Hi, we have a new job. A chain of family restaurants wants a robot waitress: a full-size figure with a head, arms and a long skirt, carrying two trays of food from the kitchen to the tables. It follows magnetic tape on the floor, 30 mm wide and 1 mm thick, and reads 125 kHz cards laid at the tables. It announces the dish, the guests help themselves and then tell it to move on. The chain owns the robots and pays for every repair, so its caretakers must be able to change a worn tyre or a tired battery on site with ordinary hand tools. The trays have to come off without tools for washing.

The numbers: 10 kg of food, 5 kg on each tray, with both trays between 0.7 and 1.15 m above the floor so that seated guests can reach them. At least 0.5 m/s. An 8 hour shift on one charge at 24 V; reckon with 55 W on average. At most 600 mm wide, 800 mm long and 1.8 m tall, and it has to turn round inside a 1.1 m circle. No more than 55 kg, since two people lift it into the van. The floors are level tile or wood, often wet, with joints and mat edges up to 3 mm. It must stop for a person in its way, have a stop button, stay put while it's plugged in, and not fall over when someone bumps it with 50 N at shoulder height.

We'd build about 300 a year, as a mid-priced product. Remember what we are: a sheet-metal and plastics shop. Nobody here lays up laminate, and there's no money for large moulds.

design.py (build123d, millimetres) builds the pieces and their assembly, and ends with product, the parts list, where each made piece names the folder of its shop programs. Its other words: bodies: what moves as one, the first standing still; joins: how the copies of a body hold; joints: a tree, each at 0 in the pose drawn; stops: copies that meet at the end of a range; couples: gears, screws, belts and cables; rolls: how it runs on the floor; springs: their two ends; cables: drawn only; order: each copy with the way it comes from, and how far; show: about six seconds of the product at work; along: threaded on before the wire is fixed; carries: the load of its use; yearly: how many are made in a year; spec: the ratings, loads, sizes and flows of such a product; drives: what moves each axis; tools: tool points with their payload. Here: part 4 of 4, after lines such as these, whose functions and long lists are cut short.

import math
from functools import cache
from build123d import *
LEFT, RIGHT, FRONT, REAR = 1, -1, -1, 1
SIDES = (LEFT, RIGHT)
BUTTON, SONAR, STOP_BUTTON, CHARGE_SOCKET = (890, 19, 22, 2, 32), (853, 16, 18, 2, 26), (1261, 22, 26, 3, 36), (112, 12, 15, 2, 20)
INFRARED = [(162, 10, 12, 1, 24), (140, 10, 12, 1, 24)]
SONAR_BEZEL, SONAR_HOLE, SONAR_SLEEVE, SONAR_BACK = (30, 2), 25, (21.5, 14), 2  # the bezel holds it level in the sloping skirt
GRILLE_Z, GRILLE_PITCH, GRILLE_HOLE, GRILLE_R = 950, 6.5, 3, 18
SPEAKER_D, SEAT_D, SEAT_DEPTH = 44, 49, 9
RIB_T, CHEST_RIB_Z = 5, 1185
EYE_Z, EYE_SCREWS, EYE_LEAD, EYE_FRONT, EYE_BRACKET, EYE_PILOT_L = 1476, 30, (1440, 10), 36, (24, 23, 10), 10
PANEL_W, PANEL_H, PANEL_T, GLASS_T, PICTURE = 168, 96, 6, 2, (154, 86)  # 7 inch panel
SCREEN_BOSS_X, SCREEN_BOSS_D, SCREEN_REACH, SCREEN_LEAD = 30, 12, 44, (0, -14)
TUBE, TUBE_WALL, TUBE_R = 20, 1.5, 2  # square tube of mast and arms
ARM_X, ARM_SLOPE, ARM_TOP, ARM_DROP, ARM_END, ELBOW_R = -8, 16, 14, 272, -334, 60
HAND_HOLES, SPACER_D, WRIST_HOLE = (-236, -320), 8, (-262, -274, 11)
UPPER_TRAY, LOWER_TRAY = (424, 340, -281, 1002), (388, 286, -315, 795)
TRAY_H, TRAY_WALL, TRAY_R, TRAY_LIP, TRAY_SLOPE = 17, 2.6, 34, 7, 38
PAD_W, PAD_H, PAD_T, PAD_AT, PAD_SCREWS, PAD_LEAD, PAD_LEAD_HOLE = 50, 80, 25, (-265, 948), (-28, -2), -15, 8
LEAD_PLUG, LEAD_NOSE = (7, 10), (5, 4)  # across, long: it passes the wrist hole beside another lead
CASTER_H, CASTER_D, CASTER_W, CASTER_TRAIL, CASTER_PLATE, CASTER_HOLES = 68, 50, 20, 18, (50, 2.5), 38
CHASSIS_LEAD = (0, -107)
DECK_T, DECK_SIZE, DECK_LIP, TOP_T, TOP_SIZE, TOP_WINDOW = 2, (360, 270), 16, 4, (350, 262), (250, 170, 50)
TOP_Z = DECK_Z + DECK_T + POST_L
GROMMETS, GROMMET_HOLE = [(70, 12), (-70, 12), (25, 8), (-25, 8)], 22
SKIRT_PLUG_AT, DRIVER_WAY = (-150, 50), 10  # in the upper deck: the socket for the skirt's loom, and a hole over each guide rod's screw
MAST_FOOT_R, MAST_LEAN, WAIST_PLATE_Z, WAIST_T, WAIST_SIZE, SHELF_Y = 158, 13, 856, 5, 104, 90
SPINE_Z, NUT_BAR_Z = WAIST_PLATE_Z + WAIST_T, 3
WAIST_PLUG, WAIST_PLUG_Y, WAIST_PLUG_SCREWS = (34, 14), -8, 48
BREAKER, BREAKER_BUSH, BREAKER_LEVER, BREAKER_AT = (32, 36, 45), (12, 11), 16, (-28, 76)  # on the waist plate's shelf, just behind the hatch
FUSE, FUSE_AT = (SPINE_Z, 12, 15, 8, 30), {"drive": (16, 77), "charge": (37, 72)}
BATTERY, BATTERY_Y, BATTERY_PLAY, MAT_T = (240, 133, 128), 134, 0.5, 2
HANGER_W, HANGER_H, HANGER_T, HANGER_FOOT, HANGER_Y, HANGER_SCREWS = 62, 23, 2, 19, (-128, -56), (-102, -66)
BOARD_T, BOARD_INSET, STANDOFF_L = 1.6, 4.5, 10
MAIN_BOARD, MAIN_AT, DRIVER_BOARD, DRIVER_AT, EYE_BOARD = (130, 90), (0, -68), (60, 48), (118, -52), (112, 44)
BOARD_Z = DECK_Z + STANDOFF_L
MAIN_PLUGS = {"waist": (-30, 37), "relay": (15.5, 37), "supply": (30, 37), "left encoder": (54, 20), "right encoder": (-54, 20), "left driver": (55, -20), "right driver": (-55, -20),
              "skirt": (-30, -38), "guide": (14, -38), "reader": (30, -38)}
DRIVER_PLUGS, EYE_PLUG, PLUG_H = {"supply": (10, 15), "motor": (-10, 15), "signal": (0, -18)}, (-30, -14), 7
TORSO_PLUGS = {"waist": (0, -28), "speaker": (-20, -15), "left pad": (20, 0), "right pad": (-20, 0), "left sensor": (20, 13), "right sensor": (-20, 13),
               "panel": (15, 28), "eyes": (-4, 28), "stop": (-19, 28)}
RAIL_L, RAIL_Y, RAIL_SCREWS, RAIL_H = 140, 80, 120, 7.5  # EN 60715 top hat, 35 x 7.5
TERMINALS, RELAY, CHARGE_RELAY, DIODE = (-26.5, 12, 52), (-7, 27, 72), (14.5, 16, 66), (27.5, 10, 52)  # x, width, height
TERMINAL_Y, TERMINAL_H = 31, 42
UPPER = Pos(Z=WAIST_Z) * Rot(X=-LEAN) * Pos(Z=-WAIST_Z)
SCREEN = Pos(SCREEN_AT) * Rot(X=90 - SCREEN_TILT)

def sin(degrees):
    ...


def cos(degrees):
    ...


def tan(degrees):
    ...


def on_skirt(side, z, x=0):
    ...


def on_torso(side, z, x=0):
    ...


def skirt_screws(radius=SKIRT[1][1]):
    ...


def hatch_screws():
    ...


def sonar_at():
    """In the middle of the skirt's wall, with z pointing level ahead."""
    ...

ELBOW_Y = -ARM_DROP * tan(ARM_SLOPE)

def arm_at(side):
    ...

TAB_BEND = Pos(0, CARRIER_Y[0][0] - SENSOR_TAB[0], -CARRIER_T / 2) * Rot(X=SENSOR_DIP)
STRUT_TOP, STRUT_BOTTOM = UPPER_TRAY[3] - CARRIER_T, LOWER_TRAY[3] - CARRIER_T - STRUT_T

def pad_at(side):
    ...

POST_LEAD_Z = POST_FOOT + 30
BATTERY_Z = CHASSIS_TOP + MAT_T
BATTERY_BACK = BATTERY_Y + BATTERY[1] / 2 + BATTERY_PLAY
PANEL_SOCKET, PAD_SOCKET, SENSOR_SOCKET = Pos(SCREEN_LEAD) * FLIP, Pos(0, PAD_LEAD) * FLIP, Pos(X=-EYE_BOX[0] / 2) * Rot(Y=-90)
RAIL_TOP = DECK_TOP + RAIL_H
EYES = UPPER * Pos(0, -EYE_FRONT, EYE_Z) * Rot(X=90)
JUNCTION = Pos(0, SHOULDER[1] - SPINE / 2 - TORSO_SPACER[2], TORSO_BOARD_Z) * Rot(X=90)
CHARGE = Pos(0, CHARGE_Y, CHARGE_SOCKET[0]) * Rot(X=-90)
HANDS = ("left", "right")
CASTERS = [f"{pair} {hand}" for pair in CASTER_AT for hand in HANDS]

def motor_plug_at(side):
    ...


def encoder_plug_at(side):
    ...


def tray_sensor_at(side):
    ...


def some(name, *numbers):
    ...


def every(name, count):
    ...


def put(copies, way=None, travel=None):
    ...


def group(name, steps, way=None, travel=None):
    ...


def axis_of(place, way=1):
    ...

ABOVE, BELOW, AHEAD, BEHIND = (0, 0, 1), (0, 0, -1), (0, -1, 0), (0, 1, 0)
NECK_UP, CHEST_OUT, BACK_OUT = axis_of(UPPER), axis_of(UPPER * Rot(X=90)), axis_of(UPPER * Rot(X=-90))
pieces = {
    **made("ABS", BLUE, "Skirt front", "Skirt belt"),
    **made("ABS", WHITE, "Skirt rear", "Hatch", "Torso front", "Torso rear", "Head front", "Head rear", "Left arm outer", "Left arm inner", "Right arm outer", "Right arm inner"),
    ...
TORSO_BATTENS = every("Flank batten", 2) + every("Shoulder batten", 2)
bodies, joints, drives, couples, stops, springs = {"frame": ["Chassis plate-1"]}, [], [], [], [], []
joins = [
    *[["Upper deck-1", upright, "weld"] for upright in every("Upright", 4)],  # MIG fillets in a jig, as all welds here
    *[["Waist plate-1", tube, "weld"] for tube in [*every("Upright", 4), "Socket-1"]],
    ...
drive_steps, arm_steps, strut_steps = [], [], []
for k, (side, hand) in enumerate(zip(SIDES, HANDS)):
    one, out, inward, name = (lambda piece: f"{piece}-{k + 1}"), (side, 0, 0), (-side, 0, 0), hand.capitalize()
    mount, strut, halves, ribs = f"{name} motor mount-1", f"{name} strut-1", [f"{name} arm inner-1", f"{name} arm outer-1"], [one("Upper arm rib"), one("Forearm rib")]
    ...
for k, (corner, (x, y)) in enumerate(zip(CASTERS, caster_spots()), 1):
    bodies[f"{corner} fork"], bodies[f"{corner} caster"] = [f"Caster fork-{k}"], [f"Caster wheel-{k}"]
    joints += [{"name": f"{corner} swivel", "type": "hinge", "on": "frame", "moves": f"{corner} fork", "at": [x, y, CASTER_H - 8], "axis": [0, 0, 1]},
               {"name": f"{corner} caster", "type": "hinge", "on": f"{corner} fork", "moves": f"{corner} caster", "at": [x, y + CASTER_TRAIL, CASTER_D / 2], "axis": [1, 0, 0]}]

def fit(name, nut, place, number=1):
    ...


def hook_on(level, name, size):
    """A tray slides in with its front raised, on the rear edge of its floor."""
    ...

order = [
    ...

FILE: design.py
    *group("torso", [
        put("Spine-1"), put("Nut bar-1", BELOW, 90), put("Spine cap-1", ABOVE, 10), put("Shoulder bar-1", ABOVE, 10), put("Neck post-1", ABOVE, 10), put("Screen bracket-1", AHEAD, 10),
        put(every("Screen nut", 2), axis_of(SCREEN, -1), 5), put("Neck bush-1", CHEST_OUT, 12), put("Chest rib-1", BELOW, 340), put("Rib pin-1", (LEFT, 0, 0), 45),
        put(every("Board spacer", 2), AHEAD, 10), put("Torso board-1", AHEAD, 10), put(every("Torso board screw", 2), AHEAD, 12),
        *group("chest", [put("Torso front-1"), put(TORSO_BATTENS, BACK_OUT, 10), put("Speaker seat-1", BACK_OUT, 30), put("Speaker-1", axis_of(UPPER * on_torso(FRONT, GRILLE_Z), -1), 20)], CHEST_OUT, 130),
        *group("back", [put("Torso rear-1"), *fit("Stop button", "Stop button nut", UPPER * on_torso(REAR, STOP_BUTTON[0]))], BACK_OUT, 130),
        *arm_steps], ABOVE, 220),
    put(every("Waist screw", 3), BEHIND, 15), {"put": ["Waist plug-1"], "path": [[0, 0, 14], [40, 0, 0], [0, 160, 0]]},
    *group("head", [put("Head tube-1"), put("Neck rib-1", axis_of(UPPER, -1), 35), put("Head rib-1", NECK_UP, 15),
                    put(every("Eye bracket", 2), CHEST_OUT, 10),
                    *group("face", [put("Head front-1"), put("Visor frame-1", BACK_OUT, 100), put("Head batten-1", BACK_OUT, 10)], CHEST_OUT, 100), put("Head rear-1", BACK_OUT, 100),
                    put("Eye board-1", CHEST_OUT, 70), put(every("Eye screw", 2), CHEST_OUT, 70), put("Visor-1", CHEST_OUT, 60)], NECK_UP, 80),
    put("Neck screw-1", BACK_OUT, 45),
    put("Screen housing-1", axis_of(SCREEN), 45), put(every("Screen screw", 2), axis_of(SCREEN), 50),
    *group("panel", [put(["Touch panel-1", "Display-1"]), put("Panel plug-1", axis_of(SCREEN, -1), 8)], axis_of(SCREEN), 20),
    put(every("Hand spacer", 4), ABOVE, 20),
    *group("tray unit", [
        put("Lower carrier-1"), *group("left strut", strut_steps[0], (LEFT, 0, 0), 40), *group("right strut", strut_steps[1], (RIGHT, 0, 0), 40),
        put(some("Carrier screw", 7, 8, 9, 10), ABOVE, 12), put("Upper carrier-1", ABOVE, 10), put(every("Carrier screw", 6), ABOVE, 12),
        put(every("Tray sensor", 2), axis_of(TAB_BEND, -1), 10), put(every("Tray sensor screw", 4), axis_of(TAB_BEND), 12)]),
    {"put": ["@tray unit"], "path": [[0, 0, 1], [0, -260, 0]]},
    put(every("Hand screw", 4), ABOVE, 35), *[put([f"Pad plug-{k}", f"Sensor plug-{k}"], (-side, 0, 0), 10) for k, side in enumerate(SIDES, 1)],
    *hook_on(1, "Lower tray", LOWER_TRAY), *hook_on(0, "Upper tray", UPPER_TRAY),
    # What wears goes in last, and comes out the same way with the rest in place: the drive units from below, the battery through the open back
    *drive_steps,
    {"put": ["Battery-1"], "path": [[0, 0, 5], [0, 180, 0]]}, put(every("Battery pad", 2), ABOVE, 10),
    {"put": ["Battery strap-1"], "path": [[0, 0, 10], [0, 140, 0]]}, put(some("Battery screw", 1, 2), ABOVE, 10),
    *group("charge inlet", [put("Charge bracket-1"), put("Charge socket-1", BEHIND, 25), {"put": ["Charge socket nut-1"], "path": [[0, -20, 0], [0, 0, 30]]}], BEHIND, 60),
    put(some("Battery screw", 5, 6), ABOVE, 10),
    *group("skirt rear", [put("Skirt rear-1"),
                          *group("ledge", [put("Hatch frame-1"), *[put(f"Hatch insert-{k}", axis_of(place), 5) for k, place in enumerate(hatch_screws(), 1)]], AHEAD, 60),
                          put("Skirt stay-1", AHEAD, 80)], BEHIND, 300),
    *[put(f"Skirt screw-{k}", axis_of(place), 12) for k, place in enumerate(skirt_screws(), 1)], put(every("Stay screw", 2), BEHIND, 40),
    put("Hatch-1", BEHIND, 90), *[put(f"Hatch screw-{k}", axis_of(place), 15) for k, place in enumerate(hatch_screws(), 1)],
]


def cable(d, *corners, finish="black rubber", moving=None):
    """Straight runs from corner to corner, bent at three to four diameters. moving: the body that carries its first end."""
    corners = [Vector(corner) for corner in corners]
    ways = [(b - a).normalized() for a, b in zip(corners, corners[1:])]
    points = [(corners[0], ways[0])]
    for a, corner, b, before, after in zip(corners, corners[1:], corners[2:], ways, ways[1:]):
        back = min(max(4 * d * tan(before.get_angle(after) / 2), d), (corner - a).length / (1 if a is corners[0] else 2), (b - corner).length / (1 if b is corners[-1] else 2))
        points += [(corner - before * back, before), (corner + after * back, after)]
    points.append((corners[-1], ways[-1]))
    points = [point for point, following in zip(points, points[1:]) if (following[0] - point[0]).length > 2] + points[-1:]
    return {"d": d, "finish": finish, "through": [[moving if moving and k < 3 else "frame", [round(v, 1) for v in place], [round(v, 3) for v in way]] for k, (place, way) in enumerate(points)]}


def spot(place, x=0, y=0, z=0):
    return (place * Pos(x, y, z)).position


def down_to(x, y, z, over):
    return [(x, y, over), (x, y, z)]


def main_plug(name, over):
    return down_to(MAIN_AT[0] + MAIN_PLUGS[name][0], MAIN_AT[1] + MAIN_PLUGS[name][1], BOARD_Z + BOARD_T + PLUG_H, over)


def driver_plug(side, name, over):
    return down_to(side * DRIVER_AT[0] + DRIVER_PLUGS[name][0], DRIVER_AT[1] + DRIVER_PLUGS[name][1], BOARD_Z + BOARD_T + PLUG_H, over)


def terminal(unit, way, over, aside=0, out=0):
    return down_to(unit[0] + aside, RAIL_Y + way * (TERMINAL_Y + out), RAIL_TOP + TERMINAL_H, over)


def up_the_mast(angle, out, aside):
    """Tied to a face of an upright."""
    return [spot(Rot(Z=angle) * Pos(MAST_FOOT_R, 0, TOP_Z + TOP_T) * Rot(Y=-MAST_LEAN), out, aside, along) for along in (270, 390)]


def breaker_tag(pole, way, over):
    return down_to(BREAKER_AT[0] + 8 * pole, BREAKER_AT[1] + 10 * way, WAIST_PLATE_Z - BREAKER[2], over)


def fuse_tag(name, way, over):
    return down_to(FUSE_AT[name][0], FUSE_AT[name][1] + 2.5 * way, FUSE[0] - FUSE[4], over)


def tail(place, size, run):
    """From the back of a panel fitting."""
    return [spot(place, z=-size[4]), spot(place, z=-size[4] - run)]


def torso_plug(name, out):
    return [spot(JUNCTION, *TORSO_PLUGS[name], z) for z in (BOARD_T + PLUG_H, out)]


def through_rib(x, y):
    return [spot(UPPER, x, y, CHEST_RIB_Z - 25), spot(UPPER, x, y, CHEST_RIB_Z + 15)]


def down_the_arm(side, way, plug):
    """Under the shoulder bar, along the inner face of the arm tube and out at the wrist; way tells the two leads apart."""
    place, x, y, z = arm_at(side) * Pos(0, 1.6 * way, -1.6 * way), side * (ARM_X - TUBE / 2 - 2.6), *WRIST_HOLE[:2]
    bend = ELBOW_R * tan((90 - ARM_SLOPE) / 4)
    elbow = [(ELBOW_Y + (ELBOW_R * tan(45 - ARM_SLOPE / 2) - bend) * u, -ARM_DROP + (ELBOW_R * tan(45 - ARM_SLOPE / 2) - bend) * v) for u, v in ((sin(ARM_SLOPE), cos(ARM_SLOPE)), (-1, 0))]
    return [*torso_plug(plug, 26 + 4 * way), spot(UPPER, side * (92 + 2 * way), 3 * way, CHEST_RIB_Z - 25), spot(place, -side * (92 - 2 * way), -2, -19), spot(place, x, -5.5, -19),
            *[spot(place, x, *point) for point in elbow], spot(place, x, y, z), spot(place, -side * (50 - 3 * way), y, z)]


def from_battery(grommet_at, over):
    (x, y), z = grommet_at, BATTERY_Z + BATTERY[2] - 30
    return [(x, BATTERY_Y - BATTERY[1] / 2 - 8, z), (x, y, z), (x, y, over)]


def to_charge_socket(x, over):
    return [*down_to(x, BATTERY_BACK + 8, CHARGE_SOCKET[0], over), spot(CHARGE, x, 0, -CHARGE_SOCKET[4])]


ON_MAST = TUBE / 2 + 2.5
SKIRT_LEAD, LOOM_Z = [(-140, 770), (-176, 690), (-218, 500), (-224, 450)], 450  # taped down the inside of the skirt's front half
SKIRT_LOOM = [(-40, -224), (-128, -187), (-190, -115), (-212, -45)]  # taped round it to the seam; from there it hangs free to its plug
PAD_LOOP = [(14, -86), (-4, -74), (-13, -56), (-10, -38), (0, -22), (0, -LEAD_PLUG[1])]  # hangs between the hand and the strut
RED, GREY_LEAD = "#c0281e plastic", "grey plastic"
# 24 V, 10 A: battery, terminal block, the breaker's first pole, drive fuse, then the main board (1 A) and, through the motor relay, both driver boards (3.4 A each at most),
# in 1 to 1.5 mm2. Each return runs beside its feed, and they meet on the terminal block
# The breaker and both fuses stand behind the hatch. The breaker isolates both ports of the battery, before anything else is taken off.
# The power button at the waist switches the main board's supply, and with it the motor relay's coil.
# Charging, 29 V, 4 A: socket, blocking diode (so that the socket's pins are dead), 5 A fuse, the breaker's second pole, and the charge port of the battery's protection board.
# The charger's plug bridges the socket's pilot contact to 0 V. That pulls in the charge relay from the main board's own 24 V, whether the charger is live or not, and its
# closed contact lies in the motor relay's coil circuit: the robot can't drive off on its lead. The controller reads the pilot too; all this runs in the four cores of the coil lead.
# 5 V, 2 A: the main board's converter; it feeds the controller, encoders, sensors, touch panel, amplifier and eyes.
# Each motor: a twin lead to the motor relay, and one from there to its driver board's H-bridge, which the main board steers by a signal lead. Each encoder: four cores to the main board.
# Both leads unplug at the drive unit. The signal lead also brings back the motor's current: 0.6 A (10 N at the tyre) over what the run needs is taken as contact, and drops the relay.
# Two of the relay's contacts feed the driver boards. The other two change the motors over from their bridges to a short, which brakes them whenever the relay is off.
# The stop button's closed contact lies in the relay's coil circuit (torso board, waist loom, main board, coil lead), so it cuts and brakes both drives. The controller reads
# the same line, and keeps the relay off until the touch panel starts it again. A touch on either exit pad halts it too. There are no friction brakes and no fans.
# Obstacles: the tray sensors look ahead from the level down to 60 degrees, past the lower tray; the infrared eyes see a shoe from 0.2 m ahead, and the skirt's whole width
# from 0.5 m. The robot only drives forward and turns on the spot, so nothing looks behind. The sonar sees dishes on the lower tray.
# The coil lead's plug has six ways, two of them empty, and matches no other header in the base. On a driver board the supply plug has two ways and the motor plug three, with the middle one empty.
# Guide sensor and card reader: a lead each to the main board.
# Power button, sonar and infrared eyes: one loom that stays in the skirt's front half, over the skirt plug on the upper deck to the main board. No lead goes to the rear half.
# Touch panel, speaker, stop button, eye board, exit pads and tray sensors: a plugged lead each to the torso board; one loom from there over the waist plug to the main board.
# The eye lead parts at a plug in the neck post. This plug, and the ties that hold the leads to decks and mast, are left out
cables = [
    cable(6, *from_battery(GROMMETS[3], 305), *terminal(TERMINALS, FRONT, 305), finish=RED),
    cable(4, *terminal(TERMINALS, REAR, 300)[::-1], (TERMINALS[0], 65, 300), *up_the_mast(135, 4, -ON_MAST), *breaker_tag(RIGHT, FRONT, 785), finish=RED),
    cable(4, *breaker_tag(RIGHT, REAR, 780)[::-1], *fuse_tag("drive", REAR, 780), finish=RED),
    cable(4, *terminal(RELAY, FRONT, 400, 0, -4)[::-1], *up_the_mast(45, -4, ON_MAST), *fuse_tag("drive", FRONT, 800), finish=RED),
    cable(4, *terminal(DIODE, REAR, 300, 0, 4)[::-1], *to_charge_socket(2, 300), finish=RED),
    cable(2, *terminal(CHARGE_RELAY, REAR, 290, 0, 4)[::-1], *to_charge_socket(-3, 290)),
    cable(4, *terminal(DIODE, FRONT, 400)[::-1], *up_the_mast(45, 4, ON_MAST), *fuse_tag("charge", FRONT, 800), finish=RED),
    cable(4, *fuse_tag("charge", REAR, 793)[::-1], (20, 92, 793), *breaker_tag(LEFT, REAR, 793), finish=RED),
    cable(4, *from_battery(GROMMETS[2], 420), *up_the_mast(135, -4, -ON_MAST), *breaker_tag(LEFT, FRONT, 785), finish=RED),
    cable(4, *terminal(RELAY, FRONT, 315, 0, 4)[::-1], (RELAY[0], 0, 315), *main_plug("supply", 315), finish=RED),
    cable(3, *terminal(CHARGE_RELAY, FRONT, 290, 0, 4)[::-1], *main_plug("relay", 290)),
    cable(2, *terminal(CHARGE_RELAY, FRONT, 285, 4, -4)[::-1], *terminal(RELAY, FRONT, 285, 8, -4)),
    *[cable(4, *down_to(0, CHASSIS_LEAD[1] + 5 * way, CASTER_H - HANGER_H, 110 + 5 * way)[::-1], (x, -155 + 5 * way, 160), (x, -155 + 5 * way, 258 - 4 * way), *main_plug(name, 258 - 4 * way))
      for way, x, name in ((FRONT, 14, "guide"), (REAR, 30, "reader"))],
    *[cable(3, *tail(on_skirt(FRONT, size[0]), size, run), (x, -262, 240), (x, -249, 350), (x, *SKIRT_LEAD[-1])) for size, run, x in zip(INFRARED, (16, 24), (-42, -38))],
    cable(3, *tail(on_skirt(FRONT, BUTTON[0]), BUTTON, 18), *[(-42, y, z) for y, z in SKIRT_LEAD]),
    cable(3, *tail(sonar_at() * Pos(Z=-SONAR_BACK), SONAR, 18), (-8, -95, 820), *[(-38, y, z) for y, z in SKIRT_LEAD]),
    cable(6, *[(x, y, LOOM_Z) for x, y in SKIRT_LOOM], (SKIRT_LOOM[-1][0], SKIRT_PLUG_AT[1], LOOM_Z), *down_to(*SKIRT_PLUG_AT, TOP_Z + TOP_T + 24, LOOM_Z), finish=GREY_LEAD),
    cable(6, *down_to(*SKIRT_PLUG_AT, TOP_Z + TOP_T - 10, 295)[::-1], *main_plug("skirt", 295), finish=GREY_LEAD),
    cable(7, *main_plug("waist", 400)[::-1], *up_the_mast(225, -ON_MAST - 1.5, 0), *down_to(0, WAIST_PLUG_Y, SPINE_Z - 10, 795), finish=GREY_LEAD),
    cable(7, *torso_plug("waist", 42), *down_to(0, WAIST_PLUG_Y, SPINE_Z + 24, 930), finish=GREY_LEAD),
    cable(3, *torso_plug("speaker", 36), *[spot(UPPER * on_torso(FRONT, GRILLE_Z), -8, 0, -SEAT_DEPTH - z) for z in (36, 19)]),
    cable(4, *torso_plug("panel", 24), through_rib(62, -34)[0], spot(SCREEN, 62, SCREEN_LEAD[1], -66), spot(SCREEN, 45, SCREEN_LEAD[1], -33), spot(SCREEN, *SCREEN_LEAD, -33), spot(SCREEN, *SCREEN_LEAD, -PANEL_T - LEAD_PLUG[1])),
    cable(3, *torso_plug("stop", 29), *through_rib(-55, 34), spot(UPPER, -45, 42, 1240), *tail(UPPER * on_torso(REAR, STOP_BUTTON[0]), STOP_BUTTON, 16)[::-1]),
    cable(3, *torso_plug("eyes", 24), *through_rib(-58, -30), spot(UPPER, -58, -30, POST_LEAD_Z), spot(UPPER, 0, -30, POST_LEAD_Z), spot(UPPER, 0, 5, POST_LEAD_Z), spot(UPPER, 0, 0, EYE_LEAD[0]),
          spot(UPPER, 0, -28, EYE_LEAD[0]), spot(UPPER, EYE_PLUG[0], -24, EYE_LEAD[0]), spot(UPPER, EYE_PLUG[0], -4, EYE_LEAD[0]), spot(EYES, *EYE_PLUG, -32), spot(EYES, *EYE_PLUG, -PLUG_H)),
]
for side, hand, (x, y) in zip(SIDES, HANDS, GROMMETS):
    unit = f"{hand} drive unit"
    to_pad, to_sensor = down_the_arm(side, 1, f"{hand} pad"), down_the_arm(side, -1, f"{hand} sensor")
    cables += [
        cable(5, *terminal(RELAY, REAR, 345, 8 * side, 4)[::-1], *driver_plug(side, "supply", 345), finish=RED),
        cable(5, *terminal(RELAY, REAR, 335, 8 * side, -3)[::-1], *driver_plug(side, "motor", 335)),
        cable(3, *main_plug(f"{hand} driver", 260)[::-1], *driver_plug(side, "signal", 260)),
        cable(5, *[spot(motor_plug_at(side), z=LEAD_PLUG[1] + run) for run in (0, 20)], (side * 92, -50, 156), (x + side * 3.5, y, 184), (x + side * 3.5, y, 325), *terminal(RELAY, FRONT, 325, 9 * side, 4), moving=unit),
        cable(4, *[spot(encoder_plug_at(side), z=LEAD_PLUG[1] + run) for run in (0, 24)], (side * 40, -48, 160), (x - side * 3.5, y, 192), (x - side * 3.5, y, 262), *main_plug(f"{hand} encoder", 262), moving=unit),
        cable(3, *to_pad, *[spot(pad_at(side), 0, PAD_LEAD + y, z) for y, z in PAD_LOOP]),
        cable(3, *to_sensor, (side * 96, -350, STRUT_TOP - 10), *[spot(tray_sensor_at(side) * SENSOR_SOCKET, z=LEAD_PLUG[1] + run) for run in (15, 0)]),
    ]

product = {
    "name": "Restaurant waiter robot with a two-tier tray",
    "yearly": 300,
    "pieces": pieces,
    "bodies": bodies,
    "joins": joins,
    "joints": joints,
    "drives": drives,
    "couples": couples,
    "stops": stops,
    "springs": springs,
    "cables": cables,
    "rolls": {"along": AHEAD, "wheels": [*([f"{hand} wheel", f"Tyre-{k}"] for k, hand in enumerate(HANDS, 1)),
                                         *([f"{corner} caster", f"Caster wheel-{k}"] for k, corner in enumerate(CASTERS, 1))]},
    "tools": [{"on": "Upper tray-1", "at": [0, UPPER_TRAY[2], UPPER_TRAY[3] + TRAY_WALL], "payload_kg": 5},
              {"on": "Lower tray-1", "at": [0, LOWER_TRAY[2], LOWER_TRAY[3] + TRAY_WALL], "payload_kg": 5}],
    "carries": [{"on": ["Upper tray-1"], "newtons": 50}, {"on": ["Lower tray-1"], "newtons": 50}],
    "order": order,
    "show": [{"move": {"roll": 250, **{f"{hand} suspension": 4 for hand in HANDS}}, "seconds": 1, "steady": True},
             {"move": {"roll": 500, **{f"{hand} suspension": 0 for hand in HANDS}}, "seconds": 1.3}, {"light": True, "seconds": 1.4},
             {"move": {"roll": 700, **{f"{corner} swivel": 20 for corner in CASTERS}}, "seconds": 1, "steady": True},
             {"move": {"roll": 900, **{f"{corner} swivel": 0 for corner in CASTERS}}, "seconds": 1.3}],
    "spec": {"size": [745, 570, 1600], "grams": 54000, "volts": 24, "watts": 55, "run_hours": 8},
}
